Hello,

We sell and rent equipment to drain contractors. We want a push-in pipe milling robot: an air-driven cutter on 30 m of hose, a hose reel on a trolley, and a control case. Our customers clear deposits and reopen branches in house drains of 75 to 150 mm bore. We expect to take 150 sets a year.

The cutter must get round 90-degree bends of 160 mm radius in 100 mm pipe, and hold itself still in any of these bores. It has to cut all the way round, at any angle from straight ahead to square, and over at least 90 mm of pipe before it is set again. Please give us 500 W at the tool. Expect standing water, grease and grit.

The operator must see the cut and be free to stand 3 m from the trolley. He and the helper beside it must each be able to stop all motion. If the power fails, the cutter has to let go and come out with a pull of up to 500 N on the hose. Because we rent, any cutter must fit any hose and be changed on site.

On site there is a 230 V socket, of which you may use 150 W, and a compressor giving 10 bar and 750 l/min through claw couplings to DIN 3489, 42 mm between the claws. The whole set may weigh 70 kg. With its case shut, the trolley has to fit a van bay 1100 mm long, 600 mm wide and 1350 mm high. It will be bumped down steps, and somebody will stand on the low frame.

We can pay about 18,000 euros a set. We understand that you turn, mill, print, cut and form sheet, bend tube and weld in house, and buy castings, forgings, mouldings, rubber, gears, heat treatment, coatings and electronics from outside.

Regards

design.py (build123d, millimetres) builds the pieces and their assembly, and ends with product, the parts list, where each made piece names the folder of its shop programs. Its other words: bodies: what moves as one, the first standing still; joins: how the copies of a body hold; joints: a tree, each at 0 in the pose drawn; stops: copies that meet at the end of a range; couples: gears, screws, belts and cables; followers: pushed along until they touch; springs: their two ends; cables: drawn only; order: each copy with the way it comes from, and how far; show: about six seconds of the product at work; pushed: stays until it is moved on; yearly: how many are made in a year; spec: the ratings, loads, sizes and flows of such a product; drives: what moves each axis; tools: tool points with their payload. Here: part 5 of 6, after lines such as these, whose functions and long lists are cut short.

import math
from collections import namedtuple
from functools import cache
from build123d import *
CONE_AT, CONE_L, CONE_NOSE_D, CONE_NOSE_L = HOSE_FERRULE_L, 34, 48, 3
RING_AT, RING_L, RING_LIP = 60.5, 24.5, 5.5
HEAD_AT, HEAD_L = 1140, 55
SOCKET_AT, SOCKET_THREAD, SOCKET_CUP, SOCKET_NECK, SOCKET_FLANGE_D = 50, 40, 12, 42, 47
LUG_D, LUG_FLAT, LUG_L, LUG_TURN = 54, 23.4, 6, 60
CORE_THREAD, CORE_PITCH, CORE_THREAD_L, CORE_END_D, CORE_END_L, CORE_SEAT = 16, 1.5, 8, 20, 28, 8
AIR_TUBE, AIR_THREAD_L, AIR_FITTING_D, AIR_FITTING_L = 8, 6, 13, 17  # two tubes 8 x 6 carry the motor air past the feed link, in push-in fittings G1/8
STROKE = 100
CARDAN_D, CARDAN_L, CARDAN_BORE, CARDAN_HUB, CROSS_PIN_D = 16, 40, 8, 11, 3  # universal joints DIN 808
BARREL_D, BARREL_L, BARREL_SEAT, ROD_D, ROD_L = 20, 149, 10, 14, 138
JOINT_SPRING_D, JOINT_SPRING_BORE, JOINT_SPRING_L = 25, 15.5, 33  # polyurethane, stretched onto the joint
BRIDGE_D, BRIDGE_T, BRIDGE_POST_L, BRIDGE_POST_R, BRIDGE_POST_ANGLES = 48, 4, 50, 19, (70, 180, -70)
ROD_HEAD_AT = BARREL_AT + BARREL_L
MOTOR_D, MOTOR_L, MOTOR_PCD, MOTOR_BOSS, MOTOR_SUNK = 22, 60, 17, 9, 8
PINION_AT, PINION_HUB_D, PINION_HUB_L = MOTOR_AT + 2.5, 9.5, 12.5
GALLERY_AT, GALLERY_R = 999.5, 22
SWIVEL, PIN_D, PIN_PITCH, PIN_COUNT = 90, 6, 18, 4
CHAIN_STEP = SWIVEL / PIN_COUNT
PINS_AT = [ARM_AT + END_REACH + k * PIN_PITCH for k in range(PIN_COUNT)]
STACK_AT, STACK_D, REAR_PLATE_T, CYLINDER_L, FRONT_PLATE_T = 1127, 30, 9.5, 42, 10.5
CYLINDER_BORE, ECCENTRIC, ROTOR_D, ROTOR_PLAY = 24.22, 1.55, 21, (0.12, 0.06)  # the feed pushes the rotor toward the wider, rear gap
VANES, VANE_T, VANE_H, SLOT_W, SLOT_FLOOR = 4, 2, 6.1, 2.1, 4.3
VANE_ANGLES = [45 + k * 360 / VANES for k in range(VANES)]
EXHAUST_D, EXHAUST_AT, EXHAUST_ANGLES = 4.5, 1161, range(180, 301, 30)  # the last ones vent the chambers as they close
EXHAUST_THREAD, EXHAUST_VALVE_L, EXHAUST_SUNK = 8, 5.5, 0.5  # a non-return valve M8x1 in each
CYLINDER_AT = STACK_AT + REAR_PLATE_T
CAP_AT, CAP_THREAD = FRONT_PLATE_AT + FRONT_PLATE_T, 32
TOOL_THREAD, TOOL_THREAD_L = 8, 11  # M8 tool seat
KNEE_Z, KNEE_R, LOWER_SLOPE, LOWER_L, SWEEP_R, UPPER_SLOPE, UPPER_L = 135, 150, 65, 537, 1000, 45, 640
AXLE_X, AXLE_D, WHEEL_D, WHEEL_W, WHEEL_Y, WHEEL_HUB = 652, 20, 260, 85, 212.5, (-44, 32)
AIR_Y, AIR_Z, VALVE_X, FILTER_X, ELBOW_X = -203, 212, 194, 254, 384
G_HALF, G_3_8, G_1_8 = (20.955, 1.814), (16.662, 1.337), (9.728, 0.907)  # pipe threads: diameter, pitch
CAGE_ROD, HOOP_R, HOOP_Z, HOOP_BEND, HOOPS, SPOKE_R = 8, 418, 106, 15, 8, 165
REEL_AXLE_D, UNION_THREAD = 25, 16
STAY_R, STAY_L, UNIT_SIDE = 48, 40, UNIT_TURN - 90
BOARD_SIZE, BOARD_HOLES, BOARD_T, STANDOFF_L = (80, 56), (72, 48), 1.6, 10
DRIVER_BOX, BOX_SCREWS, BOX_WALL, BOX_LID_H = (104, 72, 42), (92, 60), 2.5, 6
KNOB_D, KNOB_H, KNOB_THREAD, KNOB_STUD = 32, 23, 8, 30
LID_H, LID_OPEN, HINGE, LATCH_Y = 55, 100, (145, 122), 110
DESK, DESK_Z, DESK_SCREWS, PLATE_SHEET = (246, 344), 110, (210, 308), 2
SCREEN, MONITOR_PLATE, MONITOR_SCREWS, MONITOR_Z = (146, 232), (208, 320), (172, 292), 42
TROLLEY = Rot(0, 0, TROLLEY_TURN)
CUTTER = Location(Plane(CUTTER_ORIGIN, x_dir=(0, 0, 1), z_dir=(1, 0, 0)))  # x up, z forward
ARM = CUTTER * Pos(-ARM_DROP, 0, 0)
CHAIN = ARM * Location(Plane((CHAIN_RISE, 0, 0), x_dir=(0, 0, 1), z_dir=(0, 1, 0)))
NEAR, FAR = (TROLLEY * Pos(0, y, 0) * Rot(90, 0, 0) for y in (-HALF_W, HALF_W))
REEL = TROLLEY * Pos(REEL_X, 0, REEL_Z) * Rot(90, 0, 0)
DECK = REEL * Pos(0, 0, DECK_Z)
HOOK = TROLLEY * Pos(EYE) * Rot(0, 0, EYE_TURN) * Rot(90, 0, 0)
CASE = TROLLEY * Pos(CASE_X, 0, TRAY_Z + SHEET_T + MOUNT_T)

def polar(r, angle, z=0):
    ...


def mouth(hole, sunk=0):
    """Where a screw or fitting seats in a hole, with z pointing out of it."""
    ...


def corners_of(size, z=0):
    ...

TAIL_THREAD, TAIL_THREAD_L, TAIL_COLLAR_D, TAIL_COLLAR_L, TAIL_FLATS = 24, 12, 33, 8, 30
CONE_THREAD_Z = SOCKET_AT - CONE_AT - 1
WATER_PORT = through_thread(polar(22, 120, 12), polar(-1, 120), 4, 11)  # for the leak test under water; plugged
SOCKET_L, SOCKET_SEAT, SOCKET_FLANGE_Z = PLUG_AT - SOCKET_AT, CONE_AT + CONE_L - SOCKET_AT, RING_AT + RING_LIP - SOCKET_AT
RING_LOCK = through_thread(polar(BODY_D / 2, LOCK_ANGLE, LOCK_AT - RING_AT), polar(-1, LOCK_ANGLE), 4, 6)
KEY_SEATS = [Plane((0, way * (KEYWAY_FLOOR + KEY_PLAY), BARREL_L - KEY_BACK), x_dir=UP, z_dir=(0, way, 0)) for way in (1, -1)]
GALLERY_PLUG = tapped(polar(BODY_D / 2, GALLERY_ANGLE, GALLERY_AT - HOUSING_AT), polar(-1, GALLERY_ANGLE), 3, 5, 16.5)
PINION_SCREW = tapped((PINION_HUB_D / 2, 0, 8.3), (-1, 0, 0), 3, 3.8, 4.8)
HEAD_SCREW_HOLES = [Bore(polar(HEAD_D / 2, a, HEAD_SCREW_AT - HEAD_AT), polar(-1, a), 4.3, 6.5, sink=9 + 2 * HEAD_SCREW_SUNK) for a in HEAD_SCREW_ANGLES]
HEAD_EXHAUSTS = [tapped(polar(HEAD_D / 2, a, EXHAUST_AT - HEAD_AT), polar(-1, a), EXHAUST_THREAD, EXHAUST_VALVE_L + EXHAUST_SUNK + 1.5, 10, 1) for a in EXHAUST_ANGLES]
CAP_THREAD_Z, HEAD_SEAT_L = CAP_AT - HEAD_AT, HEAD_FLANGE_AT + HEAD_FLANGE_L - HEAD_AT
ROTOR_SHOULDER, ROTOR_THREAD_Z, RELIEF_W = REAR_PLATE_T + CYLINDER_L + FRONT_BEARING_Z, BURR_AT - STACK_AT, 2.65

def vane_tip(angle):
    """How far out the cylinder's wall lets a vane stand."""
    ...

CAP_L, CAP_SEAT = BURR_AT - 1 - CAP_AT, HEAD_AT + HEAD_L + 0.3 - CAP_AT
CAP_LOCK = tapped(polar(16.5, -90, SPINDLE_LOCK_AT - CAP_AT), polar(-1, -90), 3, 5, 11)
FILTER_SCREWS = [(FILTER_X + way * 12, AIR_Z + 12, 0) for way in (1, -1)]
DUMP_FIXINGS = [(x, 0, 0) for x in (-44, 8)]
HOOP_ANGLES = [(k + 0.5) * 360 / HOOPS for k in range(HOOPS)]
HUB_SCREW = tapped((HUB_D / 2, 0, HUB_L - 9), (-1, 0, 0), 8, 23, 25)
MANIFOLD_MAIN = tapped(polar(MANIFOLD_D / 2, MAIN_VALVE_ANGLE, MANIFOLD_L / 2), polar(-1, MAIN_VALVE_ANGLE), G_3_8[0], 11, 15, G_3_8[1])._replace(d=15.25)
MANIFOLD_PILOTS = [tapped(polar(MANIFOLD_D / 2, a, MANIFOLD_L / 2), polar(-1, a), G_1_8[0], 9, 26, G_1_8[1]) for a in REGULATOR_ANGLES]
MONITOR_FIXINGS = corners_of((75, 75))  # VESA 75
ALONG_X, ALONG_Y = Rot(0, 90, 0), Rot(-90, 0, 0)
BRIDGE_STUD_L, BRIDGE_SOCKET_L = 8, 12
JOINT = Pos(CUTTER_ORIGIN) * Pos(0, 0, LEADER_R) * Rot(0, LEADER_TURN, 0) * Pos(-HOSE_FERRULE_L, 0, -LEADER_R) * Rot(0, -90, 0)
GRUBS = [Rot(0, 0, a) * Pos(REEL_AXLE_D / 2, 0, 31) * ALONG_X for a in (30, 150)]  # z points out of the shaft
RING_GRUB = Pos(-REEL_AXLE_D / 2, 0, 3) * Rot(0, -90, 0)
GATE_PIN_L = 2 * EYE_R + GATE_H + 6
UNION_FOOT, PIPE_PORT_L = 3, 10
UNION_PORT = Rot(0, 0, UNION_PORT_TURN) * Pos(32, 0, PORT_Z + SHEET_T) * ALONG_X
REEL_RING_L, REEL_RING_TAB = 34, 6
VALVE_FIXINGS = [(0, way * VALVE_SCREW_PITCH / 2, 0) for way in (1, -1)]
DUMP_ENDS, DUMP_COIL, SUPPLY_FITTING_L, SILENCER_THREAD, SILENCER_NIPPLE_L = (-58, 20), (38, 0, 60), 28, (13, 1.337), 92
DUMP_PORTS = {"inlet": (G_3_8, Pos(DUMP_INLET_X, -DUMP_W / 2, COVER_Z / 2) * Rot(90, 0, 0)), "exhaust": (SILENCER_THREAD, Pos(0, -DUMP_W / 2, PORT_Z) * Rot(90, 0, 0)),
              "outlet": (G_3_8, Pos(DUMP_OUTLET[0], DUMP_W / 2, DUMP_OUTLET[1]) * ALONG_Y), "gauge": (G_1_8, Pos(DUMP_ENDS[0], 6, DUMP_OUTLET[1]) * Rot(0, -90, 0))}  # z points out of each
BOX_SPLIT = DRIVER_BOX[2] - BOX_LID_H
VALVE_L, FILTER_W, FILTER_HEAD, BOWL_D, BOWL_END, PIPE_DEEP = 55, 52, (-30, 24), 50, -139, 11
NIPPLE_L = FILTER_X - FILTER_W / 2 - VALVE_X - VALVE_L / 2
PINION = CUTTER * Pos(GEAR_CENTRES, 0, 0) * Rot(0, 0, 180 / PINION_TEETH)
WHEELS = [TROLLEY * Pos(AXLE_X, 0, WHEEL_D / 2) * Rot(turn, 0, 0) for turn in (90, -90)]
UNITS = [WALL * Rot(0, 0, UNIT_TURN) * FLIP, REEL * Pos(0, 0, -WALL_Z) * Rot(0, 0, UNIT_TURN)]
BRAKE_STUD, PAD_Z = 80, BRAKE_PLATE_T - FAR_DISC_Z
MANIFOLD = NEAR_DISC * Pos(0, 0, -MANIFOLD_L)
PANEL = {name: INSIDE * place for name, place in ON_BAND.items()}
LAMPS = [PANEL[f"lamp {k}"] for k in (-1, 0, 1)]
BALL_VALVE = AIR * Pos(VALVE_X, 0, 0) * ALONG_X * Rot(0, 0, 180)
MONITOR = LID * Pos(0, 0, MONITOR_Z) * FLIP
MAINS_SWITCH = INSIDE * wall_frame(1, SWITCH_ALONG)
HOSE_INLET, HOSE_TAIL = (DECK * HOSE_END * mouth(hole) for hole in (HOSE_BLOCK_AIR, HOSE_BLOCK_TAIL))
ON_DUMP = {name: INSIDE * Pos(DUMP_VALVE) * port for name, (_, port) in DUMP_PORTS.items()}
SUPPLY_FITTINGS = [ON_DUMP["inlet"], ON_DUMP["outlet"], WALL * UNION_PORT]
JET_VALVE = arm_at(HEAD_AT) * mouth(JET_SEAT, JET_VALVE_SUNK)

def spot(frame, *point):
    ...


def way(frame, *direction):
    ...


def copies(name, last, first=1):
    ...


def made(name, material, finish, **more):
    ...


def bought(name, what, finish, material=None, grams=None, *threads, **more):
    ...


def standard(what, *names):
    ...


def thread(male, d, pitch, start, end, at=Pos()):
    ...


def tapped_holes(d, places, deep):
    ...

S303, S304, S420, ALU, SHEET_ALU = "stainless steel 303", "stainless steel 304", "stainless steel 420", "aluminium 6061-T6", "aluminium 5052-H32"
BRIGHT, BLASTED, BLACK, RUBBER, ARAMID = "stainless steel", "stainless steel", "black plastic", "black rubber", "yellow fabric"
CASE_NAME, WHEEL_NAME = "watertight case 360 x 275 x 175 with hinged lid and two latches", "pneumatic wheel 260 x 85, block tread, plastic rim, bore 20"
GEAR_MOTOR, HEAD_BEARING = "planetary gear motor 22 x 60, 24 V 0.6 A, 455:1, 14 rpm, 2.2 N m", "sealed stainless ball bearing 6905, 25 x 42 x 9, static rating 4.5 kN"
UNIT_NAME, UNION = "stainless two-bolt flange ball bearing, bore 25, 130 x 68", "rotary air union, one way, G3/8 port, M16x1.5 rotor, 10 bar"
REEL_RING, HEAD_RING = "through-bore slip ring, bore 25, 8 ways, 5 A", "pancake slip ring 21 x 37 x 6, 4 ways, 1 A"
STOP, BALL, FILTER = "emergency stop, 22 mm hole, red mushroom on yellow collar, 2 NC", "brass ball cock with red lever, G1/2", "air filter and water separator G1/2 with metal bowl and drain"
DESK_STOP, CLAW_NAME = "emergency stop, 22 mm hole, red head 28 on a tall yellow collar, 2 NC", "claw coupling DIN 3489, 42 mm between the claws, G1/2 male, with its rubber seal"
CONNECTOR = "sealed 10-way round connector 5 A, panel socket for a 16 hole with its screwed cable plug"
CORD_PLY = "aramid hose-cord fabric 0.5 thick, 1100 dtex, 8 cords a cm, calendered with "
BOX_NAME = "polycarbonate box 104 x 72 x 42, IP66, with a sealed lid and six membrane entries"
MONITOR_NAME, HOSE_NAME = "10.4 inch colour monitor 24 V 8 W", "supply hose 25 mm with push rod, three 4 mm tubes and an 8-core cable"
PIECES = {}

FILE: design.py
for entry in [
    *[made(name, S304, BLASTED) for name in ("Main tube", "Brace", "Rail", "Cross tube", "Top tube", "Rear leg", "Axle lug", "Wheel axle", "Wheel spacer", "Strut", "Back plate", "Bearing plate",
                                             "Brake boss", "Housing band", "Case tray", "Case clip", "Hook lug", "Hook tab", "Guide hook", "Gate bush", "Drum disc", "Brake disc", "Hub disc", "Hoop", "Cage ring")],
    *[made(name, S304, BRIGHT) for name in ("Hose ferrule", "Joint ferrule", "Small ferrule", "Large ferrule", "Rod head", "Spring anchor", "Sleeve guide", "Bearing cap")],
    *[made(name, S303, BRIGHT) for name in ("Hose joiner", "Bayonet ring", "Bayonet plug", "Middle bulkhead", "Link foot", "Bridge plate", "Drive bulkhead", "Rotary housing", "Cone collar", "Camera pod", "Reel axle")],
    made("Hose tail", S303, BRIGHT, threads=[thread(True, TAIL_THREAD, 1.5, -TAIL_THREAD_L, -2.65)]),
    made("Cone", S303, BRIGHT, threads=[thread(False, SOCKET_THREAD, 1, CONE_THREAD_Z, CONE_L)]),
    made("Bayonet socket", S303, BRIGHT, threads=[thread(True, SOCKET_THREAD, 1, 0, SOCKET_SEAT - 2)]),
    made("Head", S303, BRIGHT, threads=[thread(False, CAP_THREAD, 1, CAP_THREAD_Z - 1, HEAD_L)]),
    made("Nose cap", "aluminium 7075-T6", "#3a403c anodised aluminium", threads=[thread(True, CAP_THREAD, 1, 0, CAP_SEAT - 1.6)]),
    *[made(name, S420, "bright steel") for name in ("Link rod", "Hollow shaft", "Pinion", "Arm flange", "Chain block", "Head flange", "Motor cylinder", "Spindle sleeve")],
    made("Link plate", "wear steel 450 HB", "blackened steel"),
    made("Rotor", S420, "bright steel", threads=[thread(True, TOOL_THREAD, 1.25, ROTOR_THREAD_Z, ROTOR_THREAD_Z + TOOL_THREAD_L)]),
    *[made(name, "phosphor bronze", "bronze") for name in ("Link barrel", "Nose bush", "Rear plate", "Front plate")],
    made("Vane", "phenolic laminate", "brown plastic"),
    made("Return spring", S304, BRIGHT),
    made("Arm spring", "spring steel", "zinc steel"),
    made("Bladder", "rubber CR", "#262626 rubber"),
    *[made(name, "rubber NBR", "#262626 rubber") for name in ("Feed sleeve", "Arm sleeve")],
    *[made(name, ALU, "aluminium") for name in ("Cover post", "Drum hub", "Manifold", "Hose block")],
    made("Drum post", ALU, "black anodised aluminium"),
    *[made(name, "acetal (POM)", BLACK) for name in ("Brake pad", "Case mount")],
    made("Side cover", SHEET_ALU, "#7a1530 paint"),
    made("Control plate", SHEET_ALU, "aluminium"),
    made("Monitor plate", SHEET_ALU, "black paint"),
    *[made(name, "FR4", "green") for name in ("Driver board", "Relay board", "Joystick board")],

    bought("Gate pin", "thumb screw M6x68 with plastic knob", BLACK, S304, 25, thread(True, 6, 1, 0, -GATE_PIN_L)),
    bought("Foot", "rubber tube foot 48, for 28 x 1.5 tube", RUBBER, "rubber EPDM", 40),
    bought("Leg cap", "ribbed plug for 28 x 1.5 tube", BLACK, "LDPE", 4),
    bought("Grip", "hand-truck grip with knuckle guard, for 28 tube", "#e0262c plastic", "TPE", 130),
    bought("Tyre", WHEEL_NAME, "#2b2b2b rubber", "rubber NR", 1250),
    bought("Rim", WHEEL_NAME, "#9a9a9a plastic", "PP", 380),
    bought("Wheel washer", "large washer ISO 7093 M8", BRIGHT, S304),
    bought("Cable tie", "cable tie 4 x 200", "white plastic", "PA6", 1, flexible=True),
    bought("Claw coupling", CLAW_NAME, "zinc steel", "cast iron", 160, thread(True, *G_HALF, 0, -PIPE_DEEP)),
    bought("Claw seal", CLAW_NAME, RUBBER, "rubber NBR", 5),
    bought("Ball valve", BALL, "nickel", "brass", 170, *[thread(False, *G_HALF, s * VALVE_L / 2, s * (VALVE_L / 2 - 13)) for s in (1, -1)]),
    bought("Valve lever", BALL, "zinc steel", "steel", 45),
    bought("Lever grip", BALL, "#e0304a plastic", "PVC", 5),
    bought("Double nipple", "double nipple G1/2", "nickel", "brass", 45, thread(True, *G_HALF, 0, -PIPE_DEEP), thread(True, *G_HALF, NIPPLE_L, NIPPLE_L + PIPE_DEEP)),
    bought("Air filter", FILTER, "aluminium", "aluminium", 480, *[thread(False, *G_HALF, s * FILTER_W / 2, s * (FILTER_W / 2 - 13), ALONG_X) for s in (1, -1)],
           *[thread(False, 5, 0.8, FILTER_W / 2, FILTER_W / 2 - 8, Pos(x - FILTER_X, 0, z - AIR_Z) * ALONG_Y) for x, z, _ in FILTER_SCREWS]),
    bought("Filter drain", FILTER, BLACK, "PA6", 10),
    bought("Bowl latch", FILTER, BLACK, "PA6", 2),
    bought("Sight glass", FILTER, "dark grey plastic", "PC", 1),
    bought("Outlet elbow", "long swivel push-in elbow G1/2 male, tube 16", "brass", "brass", 260, thread(True, *G_HALF, 0, -PIPE_DEEP)),
    bought("Reel bearing", UNIT_NAME, BRIGHT, S304, 535),
    bought("Reel bearing ring", UNIT_NAME, BRIGHT, S420, 86, *[thread(False, 6, 1, 0, 4.3, grub) for grub in GRUBS]),
    bought("Brake knob", "star grip 40 with stud M8x80", BLACK, S304, 50, thread(True, 8, 1.25, 0, -BRAKE_STUD)),
    bought("Case knob", "stainless fluted knob 32 with stud M8x30", BRIGHT, S303, 105, thread(True, KNOB_THREAD, 1.25, 0, -KNOB_STUD)),
    bought("Rotary union", UNION, "aluminium", "aluminium", 260, thread(False, *G_3_8, 0, -PIPE_PORT_L, UNION_PORT)),
    bought("Union rotor", UNION, "bright steel", "steel", 90, thread(True, UNION_THREAD, 1.5, 0, -11)),
    bought("Reel slip ring", REEL_RING, "black anodised aluminium", "aluminium", 150, thread(False, 5, 0.8, REEL_RING_L, REEL_RING_L - REEL_RING_TAB, Pos(STAY_R, 0))),
    bought("Stay spacer", "aluminium round spacer M5 x 40, plain, outside 10", "aluminium", "aluminium", 6),
    bought("Filter spacer", "aluminium round spacer M5 x 10, plain, outside 10", "aluminium", "aluminium", 1.5),
    bought("Driver box", BOX_NAME, "grey plastic", "PC", 62, *tapped_holes(3, corners_of(BOX_SCREWS, BOX_SPLIT - 8), 8)),
    bought("Driver lid", BOX_NAME, "grey plastic", "PC", 26),
    bought("Reel slip ring rotor", REEL_RING, "aluminium", "aluminium", 80, thread(False, 4, 0.7, 0, 10.4, RING_GRUB)),
    bought("Power supply", "potted power supply 24 V 150 W, 6.3 A, IP67, with moulded-in leads, 180 x 63 x 35.5", "aluminium", "aluminium", 800),
    bought("Dump valve", "3/2 dump valve G3/8 with a gauge port, 24 V 4 W, vents without power", "aluminium", "aluminium", 420, *tapped_holes(5, DUMP_FIXINGS, 8),
           *[thread(False, *size, 0, -PIPE_PORT_L, port) for size, port in DUMP_PORTS.values()]),
    bought("Silencer", "exhaust silencer on a long nipple", "nickel", "brass", 110, thread(True, *SILENCER_THREAD, 0, -8)),
    bought("Earth washer", "toothed lock washer DIN 6798 A 4.3", BRIGHT, S304),
    bought("Mains inlet", "round three-pole mains inlet 250 V 10 A, IP67, for a 20 hole, with screw cap and potted leads", BLACK, "PA6 V0", 25, thread(True, 20, 1.5, 0, -12)),
    bought("Inlet nut", "lock nut M20x1.5", BLACK, "PA6", 3, thread(False, 20, 1.5, 0, 4)),
    bought("Mains switch", "snap-in two-pole rocker switch and 2 A circuit breaker, IP65 with boot and panel seal", BLACK, "PA6 V0", 35),
    bought("Cover seal", "clip-on edge seal of EPDM foam for 1.5 sheet, 1.5 m", RUBBER, "foam", 20),
    bought("Lead grommet", "grommet for a 10 hole, bore 4", RUBBER, "rubber EPDM"),
    bought("Stop button", STOP, "#e8b520 plastic", "PA6", 45, thread(True, 22, 1.5, 0, -12)),
    bought("Stop head", STOP, "#d02030 plastic", "PA6", 9),
    bought("Desk stop", DESK_STOP, "#e8b520 plastic", "PA6", 48, thread(True, 22, 1.5, 0, -12)),
    bought("Desk stop head", DESK_STOP, "#d02030 plastic", "PA6", 8),
    bought("Start button", "green push button, 22 mm hole, 1 NO", "#2f9a6a plastic", "PA6", 35, thread(True, 22, 1.5, 0, -12)),
    *[bought(name, "lock nut M22x1.5 for panel units", "grey plastic", "PA6", 4, thread(False, 22, 1.5, 0, 4)) for name in ("Panel nut", "Desk nut")],
    bought("Lamp", "LED indicator 24 V 20 mA, 6 mm hole", "dark grey plastic", "brass", 3, thread(True, 6, 0.5, 0, -12)),
    bought("Lamp nut", "lock nut M6x0.5 for indicators", "nickel", "brass", None, thread(False, 6, 0.5, 0, 2)),
    bought("Gauge", "panel pressure gauge, 43 bezel, 0 to 16 bar, push-in for tube 6 at the back", "#404040 plastic", "ABS", 70, thread(True, 35.8, 1, 0, -12)),
    bought("Gauge ring", "threaded clamp ring of the panel gauge", BLACK, "ABS", 4, thread(False, 35.8, 1, 0, 5)),
    bought("Grommet", "grommet for a 24 hole, bore 18", RUBBER, "rubber EPDM", 3),
    bought("Desk grommet", "grommet for a 10 hole, bore 6.5", RUBBER, "rubber EPDM"),
    bought("Gland", "cable gland M16x1.5 for 9 mm cable", BLACK, "PA6", 9, thread(True, 16, 1.5, 0, -8)),
    bought("Gland nut", "gland lock nut M16x1.5", BLACK, "PA6", 2, thread(False, 16, 1.5, 0, 3)),
    bought("Case socket", CONNECTOR, BLACK, "PA6", 14, thread(True, 16, 1.5, 0, -12)),
    bought("Case plug", CONNECTOR, BLACK, "PA6", 22),
    *[bought(name, "straight push-in connector G1/8, tube 6", "brass", "brass", 14, thread(True, *G_1_8, 0, -7)) for name in ("Pilot fitting", "Gauge fitting")],
    bought("Supply fitting", "straight push-in connector G3/8, tube 16", "brass", "brass", 48, thread(True, *G_3_8, 0, -7)),
    bought("Main fitting", "straight push-in connector G3/8, tube 12", "brass", "brass", 36, thread(True, *G_3_8, 0, -7)),
    *[bought(name, f"proportional pressure regulator 0 to {bar} bar, 24 V 3 W, 0 to 10 V input, vents without power", "#303438 paint", "aluminium", 350, *tapped_holes(5, VALVE_FIXINGS, 8))
      for name, bar in (("Regulator", 5), ("Swivel regulator", 9))],
    bought("Motor valve", "3/2 solenoid valve DN 12, 24 V 8 W, with purge bleed; vents its outlet to 0.1 bar without power", "brass", "brass", 620, *tapped_holes(5, VALVE_FIXINGS, 8)),
    bought("Hose coil", HOSE_NAME + ", wound part", "#101010 plastic", "TPU", 10300),
    bought("Supply hose", HOSE_NAME + ", free part", "#101010 plastic", "TPU", 1100),
    bought("Hose end", HOSE_NAME + ", end on the drum", "#101010 plastic", "TPU", 12),
    bought("Leader", "polyurethane hose 25 x 4 with polyester braid, 20 bar, bends to R70", "#1560c0 plastic", "TPU", 50),
    bought("Standoff", "brass hexagon spacer, tapped M3 through, 10 long", "brass", "brass", 2, thread(False, 3, 0.5, 0, STANDOFF_L)),
    bought("Case", CASE_NAME, "#1c1c1c plastic", "PP", 1500, *[thread(False, 4, 0.7, DESK_Z, DESK_Z - 10, Pos(p)) for p in corners_of(DESK_SCREWS)], *tapped_holes(KNOB_THREAD, [(0, 0)], 15)),
    bought("Case lid", CASE_NAME, "#1c1c1c plastic", "PP", 700, *[thread(False, 4, 0.7, MONITOR_Z, LID_H - 3, Pos(p)) for p in corners_of(MONITOR_SCREWS)]),
    bought("Latch", CASE_NAME, "#1c1c1c plastic", "PP", 20),
    bought("Joystick", "two-axis Hall joystick 5 V with a push button in its tip, 22 mm hole", BLACK, "PA6", 40, thread(True, 22, 1.5, 0, -12)),
    bought("Dimmer", "sealed 10k potentiometer with metal knob", "aluminium", "aluminium", 25, thread(True, 10, 0.75, 0, -10)),
    bought("Dimmer nut", "lock nut M10x0.75 for potentiometers", "nickel", "brass", None, thread(False, 10, 0.75, 0, 2.5)),
    bought("Monitor", MONITOR_NAME, "#141414 plastic", "ABS", 750, *tapped_holes(4, MONITOR_FIXINGS, 6)),
    bought("Screen", MONITOR_NAME, "#33363a plastic", "glass", 90),
    bought("Bladder cords", CORD_PLY + "chloroprene; one ply, cords lengthwise", ARAMID, "rubber CR", 44),
    bought("Bladder knit", "dipped rib-knit aramid tube, 160 when taut", ARAMID, "fabric", 30),
    bought("Feed cords", CORD_PLY + "nitrile; two plies, crossed at 80 degrees", ARAMID, "rubber NBR", 65),
    bought("Arm cords", CORD_PLY + "nitrile; one ply, cords round the sleeve", ARAMID, "rubber NBR", 6),
    bought("Contact socket", "sealed 8-way contact insert 8 mm, sockets", BLACK, "PPS-GF40", 1),
    bought("Contact plug", "sealed 8-way contact insert 8 mm, pins", BLACK, "PPS-GF40", 1),
    bought("Feedthrough", "pressure-tight 8-way feedthrough connector 8 mm, 10 bar", BLACK, "PPS-GF40", 1),
    bought("Link key", "bronze parallel key DIN 6885 A 5 x 5 x 25", "bronze", "phosphor bronze", 5.3),
    bought("Link joint", "stainless universal joint DIN 808, 16 x 40, bores 8 with cross holes, 20 N m", BRIGHT, S304, 42),
    *[bought(name, f"slotted spring pin ISO 8752 3 x {length}, heavy duty, 6.32 kN", "oiled spring steel", "spring steel", 0.033 * length, flexible=True) for name, length in (("Link pin", CARDAN_D), ("Barrel pin", BARREL_D))],
    bought("Joint spring", f"polyurethane spring tube {JOINT_SPRING_D} x {JOINT_SPRING_BORE}, 90 Shore A, sold by the metre, cut to {JOINT_SPRING_L}", BLACK, "TPU", 12),
    bought("Bridge post", f"stainless hexagon spacer M5 x {BRIDGE_POST_L}, male and female, 8 across flats", BRIGHT, S303, 22, thread(True, 5, 0.8, BRIDGE_POST_L, BRIDGE_POST_L + BRIDGE_STUD_L),
           thread(False, 5, 0.8, 0, BRIDGE_SOCKET_L)),
    bought("Stop pin", "hardened and ground stainless hinge pin 6 x 28 with head and circlip groove, 50 HRC", BRIGHT, S420, 6.8),
    bought("Stop clip", "stainless shaft circlip DIN 471 6 x 0.7, groove 5.7 x 0.8", BRIGHT, "stainless spring steel 301", flexible=True),
    bought("Barb nipple", "barbed nipple M3 for 4 mm tube", "brass", "brass", None, thread(True, 3, 0.5, 0, -3)),
    bought("Hose nipple", "swivel hose end M10x1 with crimp sleeve, for 8 x 12 hose", "brass", "brass", 8, thread(True, 10, 1, 0, -5)),
    bought("Air fitting", "round push-in connector G1/8 with inner hexagon, tube 8, 16 bar", "nickel", "brass", 9, thread(True, *G_1_8, 0, -AIR_THREAD_L)),
    bought("Core hose", "wire-braided hydraulic hose EN 857 1SC DN10, bends to R90", RUBBER, "rubber NBR", 135),
    bought("Core end", "stainless swivel hose end M16x1.5 with crimp sleeve, for DN10 hose", BRIGHT, S303, 38, thread(True, CORE_THREAD, CORE_PITCH, 0, -CORE_THREAD_L)),
    bought("Jet valve", "press-in miniature non-return valve 2.5 x 6, opens at 0.3 bar", BRIGHT, S303),
    bought("Exhaust valve", "screw-in non-return valve M8x1, bore 4.5, opens at 0.05 bar", BRIGHT, S303, 1.3, thread(True, EXHAUST_THREAD, 1, 0, -EXHAUST_VALVE_L)),
    bought("Nose seal", "PTFE rotary lip seal 12 x 18 x 3 with scraper, 10 bar", "dark grey plastic", "PTFE", 1),
    bought("Gear motor", GEAR_MOTOR, "steel", "steel", 110, *[thread(False, 2, 0.4, 0, -4, Pos(0, s * MOTOR_PCD / 2)) for s in (1, -1)]),
    bought("Gear motor shaft", GEAR_MOTOR, "bright steel", "steel C45", 2),
    bought("Lip seal", "PTFE rotary lip seal 42 x 48 x 4 with scraper", "dark grey plastic", "PTFE", 4),
    bought("Circlip", "shaft circlip DIN 471 25 x 1.2, groove 23.9 x 1.3", "blackened steel", "spring steel", 2, flexible=True),
    bought("Head bearing", HEAD_BEARING, BRIGHT, S420, 28),
    bought("Head bearing ring", HEAD_BEARING, BRIGHT, S420, 14),
    bought("Tail bush", "wrapped composite bush 12 x 14 x 10, bronze with PTFE", "bronze", "phosphor bronze", 3),
    bought("Pinion bush", "wrapped composite bush 10 x 12 x 6, bronze with PTFE", "bronze", "phosphor bronze", 1.7),
    bought("Thrust washer", "composite thrust washer 25 x 35 x 1, bronze with PTFE", "bronze", "phosphor bronze", 4),
    bought("Head slip ring", HEAD_RING, BLACK, "PBT-GF30", 6),
    bought("Head slip ring rotor", HEAD_RING, "gold", "brass", 8),
    bought("Camera", "colour camera 9 mm with six LEDs and sapphire window, 3.5 to 6 V 0.2 A", "black anodised aluminium", "aluminium", 2),
    bought("Burr", "carbide-grit mushroom burr 36, M8", "#6e2429 paint", "steel", 105, thread(False, TOOL_THREAD, 1.25, 0, TOOL_THREAD_L + 3)),
    *[bought(name, f"ORING {size}", RUBBER, "rubber NBR") for name, size in (("Manifold seal", "25x2"), ("Gallery seal", "25x2"), ("Air seal", "10x1.5"), ("Port seal", "3x1.5"), ("Passage seal", "3x1"),
                                                                           ("Link seal", "13x1.5"), ("Tail seal", "9x1.5"), ("Arm port seal", "9x1.5"),
                                                                           ("Head seal", "35x1.5"), ("Arm seal", "36x1.5"), ("Housing seal", "50x1.5"))],
    standard("BEARING 696", "Rear bearing", "Rear bearing ring"), standard("BEARING 6000", "Front bearing", "Front bearing ring"),
    standard("ISO7380 M5x20", "Filter screw"), standard("ISO7380 M3x10", "Box screw", "Clip screw"), standard("ISO7380 M3x12", "Box lid screw"),
    standard("ISO7380 M5x10", "Dump valve screw", "Post screw", "Cover screw", "Deck screw", "Manifold screw", "Hook screw"), standard("ISO7380 M5x8", "Block screw"),
    standard("ISO7380 M3x6", "Standoff screw", "Board screw"), standard("ISO7380 M6x12", "Disc screw"), standard("ISO7380 M5x16", "Hub bolt", "Mount screw"),
    standard("ISO7380 M4x6", "Monitor screw"), standard("ISO7380 M4x10", "Desk screw", "Lid screw", "Earth screw", "Supply screw"),
    standard("ISO4017 M8x16", "Wheel bolt"), standard("ISO4017 M12x35", "Bearing bolt"), standard("ISO7089 M12", "Bearing washer"), standard("ISO4032 M12", "Bearing nut"),
    standard("ISO4762 M5x55", "Stay screw"), standard("ISO4762 M3x60", "Tie screw"), standard("ISO4762 M3x10", "Collar screw"), standard("ISO4762 M4x12", "Arm screw"),
    standard("ISO4762 M4x16", "Link screw"), standard("ISO7380 M5x12", "Bridge screw"),
    standard("ISO4762 M2x20", "Motor screw"), standard("ISO4762 M2x8", "Pod screw"), standard("ISO10642 M4x8", "Head screw"),
    standard("ISO4026 M8x20", "Hub screw"), standard("ISO4026 M4x4", "Water plug"), standard("ISO4026 M4x8", "Ring screw"),
    standard("ISO4026 M6x5", "Bearing grub"), standard("ISO4026 M4x10", "Slip ring grub"), standard("ISO4032 M4", "Earth nut", "Supply nut"),
    standard("ISO4026 M3x3", "Pinion screw"), standard("ISO4026 M3x4", "Gallery plug", "Cap plug"),
    standard("ISO2338 3x10", "Key pin"), standard("ISO2338 2x20", "Stack pin"), standard("ISO2338 4x10", "Ring pin"), standard("ISO2338 3x16", "Anchor pin"),
]:
    PIECES.update(entry)

LINK_PIECES = ("Link plate", "Stop pin", "Stop clip")
BODIES = {
    "frame": ["Main tube-1"],
    "drum": ["Drum disc-1", *copies("Hoop", HOOPS), *copies("Cage ring", 2), "Drum hub-1", "Brake disc-1", *copies("Hub bolt", 4), *copies("Deck screw", 8), *copies("Block screw", 2), "Hub screw-1", *copies("Drum post", 4),
             *copies("Disc screw", 8), "Hub disc-1", "Manifold-1", *copies("Manifold screw", 3), *copies("Manifold seal", 2), *copies("Pilot fitting", 3), *copies("Main fitting", 2),
             *copies("Regulator", 2), "Swivel regulator-1", "Motor valve-1", "Hose block-1", "Reel axle-1", "Hose coil-1", "Driver board-1", *copies("Standoff", 4), *copies("Box screw", 4),
             "Driver box-1", "Driver lid-1", *copies("Box lid screw", 4), "Hose tail-1", "Hose end-1", "Hose ferrule-3",
             *copies("Board screw", 4), *copies("Reel bearing ring", 2), *copies("Bearing grub", 4), "Union rotor-1", "Reel slip ring rotor-1", "Slip ring grub-1"],
    "near wheel": ["Tyre-1", "Rim-1"],
    "far wheel": ["Tyre-2", "Rim-2"],
    "air cock": ["Valve lever-1", "Lever grip-1"],
    "lid": ["Case lid-1", *copies("Latch", 2), "Monitor plate-1", "Monitor-1", "Screen-1", *copies("Monitor screw", 4), *copies("Lid screw", 4)],
    "carriage": ["Link rod-1", "Rod head-1", "Link joint-2", "Joint spring-1", *copies("Link pin", 3, 2), "Bridge plate-1", *copies("Bridge post", 3), *copies("Bridge screw", 3), *copies("Air fitting", 4, 3),
                 "Drive bulkhead-1", "Tail bush-1", "Pinion bush-1", "Nose bush-1", "Gear motor-1", *copies("Motor screw", 2), *copies("Tie screw", 4), "Barb nipple-9",
                 "Rotary housing-1", "Housing seal-1", "Passage seal-1", "Gallery plug-1", *copies("Gallery seal", 2), "Head bearing-1", "Lip seal-1", "Head slip ring-1", "Large ferrule-2"],
    "pinion": ["Pinion-1", "Pinion screw-1", "Gear motor shaft-1"],
    "turret": ["Hollow shaft-1", "Tail seal-1", "Circlip-1", "Thrust washer-1", "Head bearing ring-1", "Head slip ring rotor-1", "Cone collar-1", *copies("Collar screw", 2), "Arm flange-1",
               *copies("Arm screw", 2), "Arm seal-1", "Arm port seal-1", "Hose nipple-1", "Arm sleeve-1", "Arm cords-1", "Arm spring-1", "Anchor pin-1"],
    "rear link": [copy for name in LINK_PIECES for copy in copies(name, 2)],
    "block": ["Chain block-1"],
    "front link": [copy for name in LINK_PIECES for copy in copies(name, 4, 3)],
    "head": ["Head flange-1", "Anchor pin-2", "Hose nipple-2", "Small ferrule-3", "Head seal-1", "Head-1", "Jet valve-1",
             *copies("Head screw", 2), *copies("Exhaust valve", len(EXHAUST_ANGLES)), "Camera pod-1", "Camera-1", *copies("Pod screw", 2), "Rear plate-1", "Motor cylinder-1", "Front plate-1",
             "Stack pin-1", "Bearing cap-1", "Rear bearing-1", "Front bearing-1", "Nose cap-1", "Cap plug-1", "Nose seal-1"],
    "spindle": ["Rotor-1", "Rear bearing ring-1", "Front bearing ring-1", "Spindle sleeve-1", "Burr-1"],
    **{f"vane {k}": [f"Vane-{k}"] for k in range(1, VANES + 1)},
}
ARM_BODIES = ["turret", "rear link", "block", "front link", "head"]
ARM_STOPS = list(zip(copies("Stop pin", PIN_COUNT), ("Arm flange-1", "Chain block-1", "Chain block-1", "Head flange-1")))
SWIVELS = [f"swivel {k}" for k in range(1, PIN_COUNT + 1)]


def joined(how, first, *others):
    return [[first, other, how] for other in others]


JOINS = [
    *[join for k in (1, 2) for join in (
        *joined("weld", f"Main tube-{k}", "Cross tube-1", "Top tube-1", f"Rail-{k}", f"Brace-{k}", "Case tray-1"),  # TIG
        *joined("weld", f"Rear leg-{k}", f"Rail-{k}", f"Brace-{k}", f"Axle lug-{k}"), [f"Axle lug-{k}", "Wheel axle-1", "weld"], ["Guide hook-1", f"Gate bush-{k}", "weld"],
        [f"Main tube-{k}", f"Foot-{k}", "press"], [f"Rear leg-{k}", f"Foot-{k + 2}", "press"], [f"Rear leg-{k}", f"Leg cap-{k}", "press"], [f"Main tube-{k}", f"Grip-{k}", "press"],
        *joined("weld", f"Cage ring-{k}", *copies("Hoop", HOOPS)),
        *[[plate, pin, "press"] for plate in copies("Link plate", 2 * k, 2 * k - 1) for pin in copies("Stop pin", 2 * k, 2 * k - 1)],
        ["Leader-1", f"Hose ferrule-{k}", "crimp"], ["Bladder-1", f"Small ferrule-{k}", "crimp"], ["Core hose-1", f"Core end-{k}", "crimp"])],
    *[[pin, clip, "snap"] for pin, clip in zip(copies("Stop pin", PIN_COUNT), copies("Stop clip", PIN_COUNT))],
    *joined("weld", "Back plate-1", "Main tube-1", "Brace-1", "Housing band-1"), *joined("weld", "Bearing plate-1", "Main tube-2", "Brace-2", "Brake boss-1"),
    *joined("weld", "Strut-1", "Rail-1", "Brace-1"), ["Main tube-1", "Hook lug-1", "weld"], ["Hook tab-1", "Guide hook-1", "weld"], *joined("weld", "Drum disc-1", *copies("Hoop", HOOPS)),
    *joined("tie", "Main tube-1", *copies("Cable tie", 3)), ["Brace-1", "Cable tie-4", "tie"],
    *joined("snap", "Housing band-1", "Mains switch-1", "Grommet-1"), ["Back plate-1", "Lead grommet-1", "snap"], ["Control plate-1", "Desk grommet-1", "snap"],
    ["Bayonet socket-1", "Contact socket-1", "glue"], ["Bayonet plug-1", "Contact plug-1", "glue"], ["Middle bulkhead-1", "Feedthrough-1", "glue"], ["Camera pod-1", "Camera-1", "glue"],  # epoxy
    *joined("crimp", "Supply hose-1", "Joint ferrule-1", "Hose joiner-1"), *joined("crimp", "Leader-1", "Hose joiner-1", "Cone-1"), *joined("crimp", "Hose end-1", "Hose tail-1", "Hose ferrule-3"),
    *joined("crimp", "Bladder-1", "Bayonet plug-1", "Middle bulkhead-1"), *joined("crimp", "Feed sleeve-1", "Middle bulkhead-1", "Large ferrule-1"),
    ["Drive bulkhead-1", "Large ferrule-2", "crimp"], ["Head flange-1", "Small ferrule-3", "crimp"],  # these two grip the moving ends of the feed and arm sleeves between them
    *joined("press", "Arm sleeve-1", "Arm flange-1", "Cone collar-1"),
    *joined("overmould", "Bladder-1", "Bladder cords-1", "Bladder knit-1"), ["Feed sleeve-1", "Feed cords-1", "overmould"], ["Arm sleeve-1", "Arm cords-1", "overmould"],
    *joined("solder", "Link barrel-1", "Spring anchor-1", *copies("Link key", 2)), ["Spring anchor-1", "Sleeve guide-1", "solder"],  # silver braze
    ["Link joint-1", "Link pin-1", "press"], *joined("press", "Link joint-2", "Link pin-2", "Link pin-3", "Joint spring-1"), ["Link barrel-1", "Barrel pin-1", "press"],
    ["Rotary housing-1", "Head bearing-1", "press"], ["Hollow shaft-1", "Circlip-1", "snap"], *joined("press", "Drive bulkhead-1", "Tail bush-1", "Pinion bush-1"),
    ["Arm flange-1", "Anchor pin-1", "press"], ["Head flange-1", "Anchor pin-2", "press"], ["Nose cap-1", "Nose seal-1", "press"], ["Head-1", "Jet valve-1", "press"], ["Bayonet ring-1", "Ring pin-1", "press"],
    ["Valve lever-1", "Lever grip-1", "press"], ["Bayonet plug-1", "Key pin-1", "press"], ["Rotary housing-1", "Lip seal-1", "press"], ["Head flange-1", "Stack pin-1", "press"],
    ["Rear plate-1", "Rear bearing-1", "press"], ["Front plate-1", "Front bearing-1", "press"], *joined("press", "Rotor-1", "Rear bearing ring-1", "Front bearing ring-1"),
    # Retaining compound
    ["Link rod-1", "Rod head-1", "glue"], ["Rear plate-1", "Bearing cap-1", "glue"], ["Drive bulkhead-1", "Nose bush-1", "glue"], ["Gear motor shaft-1", "Pinion-1", "glue"],
    ["Rotary housing-1", "Head slip ring-1", "glue"], *joined("glue", "Hollow shaft-1", "Head bearing ring-1", "Head slip ring rotor-1"),
    # Medium thread locker, on what turns or shakes
    *joined("glue", "Wheel axle-1", *copies("Wheel bolt", 2)), ["Drum hub-1", "Hub screw-1", "glue"], ["Reel slip ring-1", "Stay screw-1", "glue"],
    *joined("glue", "Rotary housing-1", *copies("Tie screw", 4)), *joined("glue", "Gear motor-1", *copies("Motor screw", 2)), ["Pinion-1", "Pinion screw-1", "glue"],
    *joined("glue", "Hollow shaft-1", *copies("Arm screw", 2), *copies("Collar screw", 2)), *joined("glue", "Head flange-1", *copies("Head screw", 2)),
    ["Bayonet ring-1", "Ring screw-1", "glue"], *joined("glue", "Link foot-1", *copies("Link screw", 2)), *joined("glue", "Hook lug-1", *copies("Hook screw", 2)),
    *[join for k in (1, 2, 3) for join in joined("glue", f"Bridge post-{k}", "Drive bulkhead-1", f"Bridge screw-{k}")],
    *joined("glue", "Head-1", "Nose cap-1", *copies("Pod screw", 2)),
    # Thread sealant, on what holds air
    *joined("glue", "Ball valve-1", "Claw coupling-1", "Double nipple-1"), *joined("glue", "Air filter-1", "Double nipple-1", "Outlet elbow-1"), ["Reel axle-1", "Union rotor-1", "glue"],
    *joined("glue", "Manifold-1", "Main fitting-1", *copies("Pilot fitting", 3)), *joined("glue", "Hose block-1", "Main fitting-2", "Hose tail-1"),
    *joined("glue", "Dump valve-1", *copies("Supply fitting", 2), "Gauge fitting-1"), ["Rotary union-1", "Supply fitting-3", "glue"],
    *joined("glue", "Cone-1", "Bayonet socket-1", "Water plug-1"), *joined("glue", "Bayonet socket-1", *copies("Barb nipple", 3)), *joined("glue", "Bayonet plug-1", "Core end-1", *copies("Barb nipple", 5, 4)),
    *joined("glue", "Middle bulkhead-1", "Core end-2", *copies("Air fitting", 2), *copies("Barb nipple", 8, 6)), *joined("glue", "Drive bulkhead-1", *copies("Air fitting", 4, 3), "Barb nipple-9"),
    ["Rotary housing-1", "Gallery plug-1", "glue"], ["Arm flange-1", "Hose nipple-1", "glue"], ["Head flange-1", "Hose nipple-2", "glue"], *joined("glue", "Head-1", *copies("Exhaust valve", len(EXHAUST_ANGLES))),
]

FORWARD, BACK, ABOVE, BELOW = way(CUTTER, 0, 0, 1), way(CUTTER, 0, 0, -1), [0, 0, 1], [0, 0, -1]
NEAR_SIDE, FAR_SIDE, REAR, FRONT = way(REEL, 0, 0, 1), way(REEL, 0, 0, -1), way(TROLLEY, 1, 0, 0), way(TROLLEY, -1, 0, 0)
SIDEWAYS, OTHER_SIDE, STAY_WAY = way(CHAIN, 0, 0, 1), way(CHAIN, 0, 0, -1), way(REEL, *polar(1, UNIT_SIDE + 180))

JOINTS = [
    {"name": "reel", "type": "hinge", "on": "frame", "moves": "drum", "at": spot(REEL, 0, 0, 0), "axis": NEAR_SIDE, "holds_by": ["Brake pad-1", "Brake disc-1"]},
    *[{"name": name, "type": "hinge", "on": "frame", "moves": name, "at": spot(wheel, 0, 0, WHEEL_Y), "axis": NEAR_SIDE} for name, wheel in zip(("near wheel", "far wheel"), WHEELS)],
    {"name": "air cock", "type": "hinge", "on": "frame", "moves": "air cock", "at": spot(BALL_VALVE, 0, 20, 0), "axis": FAR_SIDE, "range": [0, 90], "holds_by": ["Ball valve-1", "Valve lever-1"]},
    {"name": "lid", "type": "hinge", "on": "frame", "moves": "lid", "at": spot(CASE, HINGE[0], 0, HINGE[1]), "axis": FAR_SIDE, "range": [-LID_OPEN, 0], "holds_by": "hand"},
    {"name": "feed", "type": "slide", "on": "frame", "moves": "carriage", "at": spot(CUTTER, 0, 0, ROD_HEAD_AT), "axis": FORWARD, "range": [0, STROKE]},
    {"name": "rotation", "type": "hinge", "on": "carriage", "moves": "turret", "at": spot(CUTTER, 0, 0, GALLERY_AT), "axis": FORWARD},
    {"name": "pinion", "type": "hinge", "on": "carriage", "moves": "pinion", "at": spot(PINION, 0, 0, PINION_AT), "axis": FORWARD},
    *[{"name": name, "type": "hinge", "on": ARM_BODIES[k], "moves": ARM_BODIES[k + 1], "at": spot(CHAIN, PINS_AT[k], 0, 0), "axis": SIDEWAYS, "range": [0, CHAIN_STEP], **({"holds_by": "load"} if k else {})}
      for k, name in enumerate(SWIVELS)],
    {"name": "spindle", "type": "hinge", "on": "head", "moves": "spindle", "at": spot(ARM, 0, 0, CAP_AT), "axis": FORWARD},
    *[{"name": f"vane {k}", "type": "slide", "on": "spindle", "moves": f"vane {k}", "at": spot(ARM, *polar(ROTOR_D / 2 - 2, a, CYLINDER_AT + CYLINDER_L / 2)), "axis": way(ARM, *polar(1, a)),
       "range": [round(tip - vane_tip(a), 2) for tip in (SLOT_FLOOR + VANE_H, vane_tip(180))], "holds_by": "load"}  # air and speed throw the vanes out
      for k, a in enumerate(VANE_ANGLES, 1)],
]


def put(names, direction=None, travel=None, **more):
    step = {"put": [names] if isinstance(names, str) else names, **more}
    return {**step, "from": direction, "travel": travel} if direction else step


def each(name, places, travel, first=1):
    """Screws and fittings, each along its own axis."""
    return [put(f"{name}-{k}", way(place, 0, 0, 1), travel) for k, place in enumerate(places, first)]


def group(name, *steps):
    return {"group": name, "steps": list(steps)}


def board_steps(k, name, up, screws):
    down, four = [-v for v in up], (4 * k + 4, 4 * k + 1)
    return [put(copies("Standoff", *four), up, 90), put(screws, down, 15), put(name, up, 90), put(copies("Board screw", *four), up, 80)]


def link_steps(k):
    pair = (2 * k, 2 * k - 1)
    return [put(f"Link plate-{2 * k - 1}", SIDEWAYS, 20), put(f"Link plate-{2 * k}", OTHER_SIDE, 20), put(copies("Stop pin", *pair), SIDEWAYS, 35), put(copies("Stop clip", *pair), OTHER_SIDE, 10)]


def on_body(holes, frame=CUTTER):
    return [frame * mouth(hole) for hole in holes]


FRAME_STEPS = [
    put("Main tube-1"), put(["Cross tube-1", "Top tube-1"], FAR_SIDE, 40), put("Main tube-2", FAR_SIDE, 40), put(copies("Rail", 2), REAR, 40), put(copies("Brace", 2), REAR, 60),
    put(copies("Rear leg", 2), REAR, 50), put(copies("Axle lug", 2), REAR, 30), put("Wheel axle-1", NEAR_SIDE, 450), put("Strut-1", NEAR_SIDE, 30), put("Hook lug-1", FAR_SIDE, 30),
    group("housing", put("Back plate-1"), put("Housing band-1", NEAR_SIDE, 30)), put("@housing", NEAR_SIDE, 30),
    group("far plate", put("Bearing plate-1"), put("Brake boss-1", FAR_SIDE, 20)), put("@far plate", FAR_SIDE, 30), put("Case tray-1", ABOVE, 250),
    put("Case mount-1", ABOVE, 20), put(copies("Mount screw", 2), BELOW, 20), put("Case clip-1", ABOVE, 10), put(copies("Clip screw", 2), ABOVE, 60),
    put(copies("Foot", 4), BELOW, 40), put(copies("Leg cap", 2), ABOVE, 20), put(copies("Grip", 2), way(NEAR, *polar(1, UPPER_SLOPE)), 170),
    *[step for k, out in ((1, NEAR_SIDE), (2, FAR_SIDE)) for step in (
        put(f"Wheel spacer-{k}", out, 110), put([f"Tyre-{k}", f"Rim-{k}"], out, 110), put(f"Wheel washer-{k}", out, 30), put(f"Wheel bolt-{k}", out, 30))],
    *[step for k, out, inward in ((1, NEAR_SIDE, FAR_SIDE), (2, FAR_SIDE, NEAR_SIDE)) for step in (
        group(f"bearing {k}", put([f"Reel bearing-{k}", f"Reel bearing ring-{k}"]), *each("Bearing grub", [UNITS[k - 1] * grub for grub in GRUBS], 10, 2 * k - 1)),
        put(f"@bearing {k}", inward, 40), put(copies("Bearing bolt", 2 * k, 2 * k - 1), out, 120), *[put(copies(name, 2 * k, 2 * k - 1), inward, 30) for name in ("Bearing washer", "Bearing nut")])],
    group("air inlet", put(["Air filter-1", "Filter drain-1", "Bowl latch-1", "Sight glass-1"]), put("Double nipple-1", FRONT, 30), put(["Ball valve-1", "Valve lever-1", "Lever grip-1"], FRONT, 130),
          put(["Claw coupling-1", "Claw seal-1"], FRONT, 30), put("Outlet elbow-1", REAR, 30)),
    put(copies("Filter spacer", 2), NEAR_SIDE, 20), put("@air inlet", NEAR_SIDE, 60), put(copies("Filter screw", 2), FAR_SIDE, 20),
]

HOUSING_STEPS = [
    *[step for name, nut, place in (("Start button-1", "Panel nut-2", PANEL["start"]), ("Gauge-1", "Gauge ring-1", PANEL["gauge"]), ("Gland-1", "Gland nut-1", PANEL["case"]),
                                    ("Mains inlet-1", "Inlet nut-1", PANEL["inlet"]), *[(f"Lamp-{k}", f"Lamp nut-{k}", lamp) for k, lamp in enumerate(LAMPS, 1)])
      for step in (put(name, way(place, 0, 0, 1), 50), put(nut, way(place, 0, 0, -1), 50))],
    put(["Stop button-1", "Stop head-1"], way(PANEL["stop"], 0, 0, 1), 50), put("Panel nut-1", way(PANEL["stop"], 0, 0, -1), 50),
    put("Mains switch-1", way(MAINS_SWITCH, 0, 0, 1), 40), put("Grommet-1", way(PANEL["air"], 0, 0, 1), 15), put("Lead grommet-1", NEAR_SIDE, 90),
    put("Earth screw-1", FAR_SIDE, 20), put("Earth washer-1", NEAR_SIDE, 90), put("Earth nut-1", NEAR_SIDE, 90),
    put("Power supply-1", NEAR_SIDE, 90), put(copies("Supply screw", 4), FAR_SIDE, 15), put(copies("Supply nut", 4), NEAR_SIDE, 90),
    group("dump valve", put("Dump valve-1"), *each("Supply fitting", SUPPLY_FITTINGS[:2], 12), *each("Gauge fitting", [ON_DUMP["gauge"]], 12)),
    put("@dump valve", NEAR_SIDE, 90), put(copies("Dump valve screw", 2), FAR_SIDE, 15),
    put("Silencer-1", BELOW, 110), *board_steps(1, "Relay board-1", NEAR_SIDE, copies("Standoff screw", 4)), put(copies("Cover post", 3), NEAR_SIDE, 90), put(copies("Post screw", 3), FAR_SIDE, 15),
]
DRUM_STEPS = [
    group("drum", put("Drum disc-1"), *[put(f"Hoop-{k}", way(REEL, *polar(1, a)), 60) for k, a in enumerate(HOOP_ANGLES, 1)], put("Cage ring-2", FAR_SIDE, 20), put("Cage ring-1", NEAR_SIDE, 20),
          group("hose block", put("Hose block-1"), *each("Main fitting", [HOSE_INLET], 12, 2),
                *[put(name, way(HOSE_TAIL, 0, 0, 1), 35) for name in ("Hose tail-1", "Hose end-1", "Hose ferrule-3")]), put("@hose block", NEAR_SIDE, 240),
          put(["Drum hub-1", *copies("Regulator", 2), "Swivel regulator-1", "Motor valve-1", "Driver box-1", *copies("Drum post", 4)], NEAR_SIDE, 240), put("Brake disc-1", FAR_SIDE, 25),
          put([*copies("Hub bolt", 4), *copies("Deck screw", 8), *copies("Block screw", 2), *copies("Disc screw", 4)], FAR_SIDE, 25),
          *board_steps(0, "Driver board-1", NEAR_SIDE, copies("Box screw", 4)), put("Driver lid-1", NEAR_SIDE, 200), put(copies("Box lid screw", 4), NEAR_SIDE, 20),
          group("manifold", put("Manifold-1"), put(copies("Manifold seal", 2), in_place="opened"), *each("Pilot fitting", on_body(MANIFOLD_PILOTS, MANIFOLD), 15),
                *each("Main fitting", on_body([MANIFOLD_MAIN], MANIFOLD), 15), put("Hub disc-1", NEAR_SIDE, 20), put(copies("Manifold screw", 3), NEAR_SIDE, 15)),
          put("@manifold", NEAR_SIDE, 110), put(copies("Disc screw", 8, 5), NEAR_SIDE, 50)),
    put("@drum", path=[spot(TROLLEY, -90, 0, 45), spot(TROLLEY, -900, 0, 0)]),
    put(["Reel slip ring-1", "Reel slip ring rotor-1"], STAY_WAY, 200), put("Reel axle-1", FAR_SIDE, 340), *each("Hub screw", on_body([HUB_SCREW], DECK), 25),
    group("union", put(["Rotary union-1", "Union rotor-1"]), *each("Supply fitting", SUPPLY_FITTINGS[2:], 12, 3)), put("@union", NEAR_SIDE, 110),
    put("Stay spacer-1", path=[[30 * v for v in STAY_WAY], spot(TROLLEY, 0, 36, 0), [170 * v for v in STAY_WAY]]), put("Stay screw-1", NEAR_SIDE, 100), *each("Slip ring grub", [REEL * RING_GRUB], 15),
    put("Brake pad-1", path=[spot(TROLLEY, 0, 4, 0), [-200 * v for v in STAY_WAY], spot(TROLLEY, 0, 150, 0)]), put("Brake knob-1", FAR_SIDE, 90),
    group("hook", put("Guide hook-1"), put(copies("Gate bush", 2), way(HOOK, -1, 0, 0), 20), put("Hook tab-1", BELOW, 20)),
    put("@hook", path=[spot(TROLLEY, -85, 0, -20), spot(TROLLEY, 0, -200, 0)]), put(copies("Hook screw", 2), FAR_SIDE, 15),
    put("Cover seal-1", NEAR_SIDE, 15), put("Side cover-1", NEAR_SIDE, 20), put(copies("Cover screw", 3), NEAR_SIDE, 15), put("Hose coil-1", in_place="wound"),
]
CASE_STEPS = [
    group("desk", put("Control plate-1"), put([*copies("Joystick", 2), "Dimmer-1", "Desk grommet-1"], ABOVE, 40), put(["Desk stop-1", "Desk stop head-1"], ABOVE, 50), put([*copies("Desk nut", 3), "Dimmer nut-1"], BELOW, 50),
          *board_steps(2, "Joystick board-1", BELOW, copies("Standoff screw", 8, 5))),
    group("monitor", put(["Monitor-1", "Screen-1"]), put("Monitor plate-1", way(MONITOR, 0, 0, -1), 10), put(copies("Monitor screw", 4), way(MONITOR, 0, 0, -1), 10)),
    group("case", put(["Case-1", "Case lid-1", *copies("Latch", 2)]), put(["Case socket-1", "Case plug-1"], REAR, 25), put("Gland nut-2", FRONT, 15), put("@monitor", way(MONITOR, 0, 0, 1), 60),
          put(copies("Lid screw", 4), way(MONITOR, 0, 0, 1), 50), put("@desk", ABOVE, 60), put(copies("Desk screw", 4), ABOVE, 20)),
    put("@case", path=[spot(TROLLEY, 25, 0, 0), [0, 0, 70]]), put("Case knob-1", path=[[0, 0, -50], spot(TROLLEY, -500, 0, 0)]), put(copies("Cable tie", 4), in_place="tied"),
]
ARM_STEPS = [
    group("rear hinge", put("Arm flange-1"), put("Hose nipple-1", FORWARD, 35), put("Arm spring-1", FORWARD, 25), put("Anchor pin-1", BELOW, 25), put("Arm seal-1", BACK, 10)),
    put("Arm port seal-1", FORWARD, 10), put("@rear hinge", FORWARD, 25), put(copies("Arm screw", 2), FORWARD, 100), put("Chain block-1", FORWARD, 60),
    # The head flange is hooked on the slack spring, and then drawn forward in a jig until the link plates drop in
    group("front hinge", put("Head flange-1"), put("Hose nipple-2", BACK, 35), put("Head seal-1", FORWARD, 10), put("Stack pin-1", FORWARD, 40)),
    put("@front hinge", FORWARD, 25), put("Anchor pin-2", BELOW, 25), *link_steps(1), *link_steps(2),
    group("arm sleeve", put("Arm cords-1"), put("Arm sleeve-1", FORWARD, 75), put("Cone collar-1", BACK, 25)), put("@arm sleeve", FORWARD, 140), put(copies("Collar screw", 2), FORWARD, 25), put("Small ferrule-3", FORWARD, 50),
    group("front end", put("Front plate-1"), put(["Front bearing-1", "Front bearing ring-1"], FORWARD, 10)),
    group("rear end", put("Rear plate-1"), put(["Rear bearing-1", "Rear bearing ring-1"], BACK, 10)),
    group("air motor", put("Rotor-1"), put("@front end", FORWARD, 45), put("Motor cylinder-1", BACK, 60), put(copies("Vane", VANES), BACK, 60), put("@rear end", BACK, 15), put("Bearing cap-1", BACK, 10)),
    put("@air motor", FORWARD, 45), put("Head-1", FORWARD, 90), *each("Head screw", on_body(HEAD_SCREW_HOLES, ARM), 12), *each("Exhaust valve", on_body(HEAD_EXHAUSTS, ARM), 10), *each("Jet valve", [JET_VALVE], 15),
    put("Spindle sleeve-1", FORWARD, 35), group("nose", put("Nose cap-1"), put("Nose seal-1", BACK, 8)), put("@nose", FORWARD, 35), put("Burr-1", FORWARD, 15), *each("Cap plug", on_body([CAP_LOCK], ARM), 8),
    group("pod", put("Camera pod-1"), put("Camera-1", FORWARD, 15)), put("@pod", ABOVE, 15), put(copies("Pod screw", 2), ABOVE, 20),
]
CUTTER_STEPS = [
    put("Rotary housing-1"), put(copies("Gallery seal", 2), in_place="opened"), *each("Gallery plug", on_body([GALLERY_PLUG]), 8),
    put(["Head bearing-1", "Head bearing ring-1"], FORWARD, 20), put("Lip seal-1", FORWARD, 10), put("Hollow shaft-1", FORWARD, 80),
    put("Thrust washer-1", BACK, 50), put("Circlip-1", BACK, 50), put(["Head slip ring-1", "Head slip ring rotor-1"], BACK, 45), put("Tail seal-1", BACK, 8), put(["Passage seal-1", "Housing seal-1"], BACK, 8),
    group("motor", put(["Gear motor-1", "Gear motor shaft-1"]), put("Pinion-1", FORWARD, 15), *each("Pinion screw", on_body([PINION_SCREW], PINION), 10)),
    group("drive", put("Drive bulkhead-1"), put("Tail bush-1", FORWARD, 35), put("Nose bush-1", FORWARD, 10), put("Pinion bush-1", BACK, 20),
          put(["Barb nipple-9", *copies("Air fitting", 4, 3)], BACK, 10), put("@motor", BACK, 75), put(copies("Motor screw", 2), FORWARD, 60)),
    put("@drive", BACK, 40), put(copies("Tie screw", 4), BACK, 65), put(copies("Bridge post", 3), BACK, 12), *ARM_STEPS,
    group("link", put("Link barrel-1"), *each("Link key", [CUTTER * Location(seat) for seat in KEY_SEATS], 10), put("Spring anchor-1", BACK, 25), put("Sleeve guide-1", FORWARD, 140), put("Link rod-1", BACK, 170),
          put("Link joint-1", BACK, 15), put("Barrel pin-1", ABOVE, 25), put("Link foot-1", BACK, 15), put("Link seal-1", BACK, 8), put("Return spring-1", FORWARD, 170),
          put("Rod head-1", FORWARD, 20), put("Link joint-2", FORWARD, 15), put(copies("Link pin", 2), ABOVE, 25), put("Joint spring-1", FORWARD, 45), put("Bridge plate-1", FORWARD, 15), put("Link pin-3", ABOVE, 25)),
    put("@link", BACK, 15), put(copies("Bridge screw", 3), BACK, 15),
    # Each sleeve is vulcanised round its carcass beforehand, and closed last: the coiled lines are drawn out of its open end and pushed home, and nothing turns afterwards but the core's swivel end
    group("feed sleeve", put("Feed cords-1"), put("Feed sleeve-1", FORWARD, 340), put("Large ferrule-1", BACK, 30), put("Large ferrule-2", FORWARD, 30)), put("@feed sleeve", BACK, 370),
    group("middle", put("Middle bulkhead-1"), put(["Barb nipple-8", *copies("Air fitting", 2), "Feedthrough-1"], FORWARD, 50)),
    put("@middle", BACK, 50), *[put(screw, BACK, 40) for screw in copies("Link screw", 2)],
    group("core", put("Core hose-1"), put("Core end-1", BACK, 25), put("Core end-2", FORWARD, 25)), put("@core", BACK, 15), put(copies("Barb nipple", 7, 6), BACK, 10),
    group("bladder", put("Bladder cords-1"), put("Bladder knit-1", FORWARD, 520), put("Bladder-1", FORWARD, 520), put("Small ferrule-1", BACK, 30), put("Small ferrule-2", FORWARD, 30)), put("@bladder", BACK, 550),
    group("plug", put("Bayonet plug-1"), put(copies("Barb nipple", 5, 4), FORWARD, 45), put(["Contact plug-1", "Key pin-1", "Air seal-1", *copies("Port seal", 3)], BACK, 15)), put("@plug", BACK, 50),
    # The hose's half of the bayonet is tried on the cutter before it is screwed into the cone
    group("socket", put("Bayonet socket-1"), put(copies("Barb nipple", 3), BACK, 20), put("Contact socket-1", FORWARD, 15)), put("@socket", BACK, 15),
    group("ring", put("Bayonet ring-1"), put("Ring pin-1", BACK, 15)), put("@ring", BACK, 40, turn={"at": spot(CUTTER, 0, 0, RING_AT), "axis": FORWARD, "angle": LUG_TURN}),
    *each("Ring screw", on_body([RING_LOCK]), 10),
]
HOSE_STEPS = [
    put("Supply hose-1", in_place="wound"), put("Gate pin-1", BELOW, 75), put("Joint ferrule-1", way(JOINT, 0, 0, -1), 60), put("Hose joiner-1", way(JOINT, 0, 0, -1), 30),
    group("leader", put("Leader-1"), put("Hose ferrule-1", FORWARD, 30), put("Hose ferrule-2", way(JOINT, 0, 0, 1), 30), put("Cone-1", FORWARD, 30), *each("Water plug", on_body([WATER_PORT]), 10)),
    put("@leader", way(JOINT, 0, 0, -1), 30), group("cutter", *CUTTER_STEPS), put("@cutter", FORWARD, 25),
]


def run(body, frame, *corners):
    """Corners of a cable on one body: (x, y, z), or (x, y, z, bend radius)."""
    return [(body, (frame * Pos(corner[:3])).position, corner[3] if len(corner) > 3 else 0) for corner in corners]
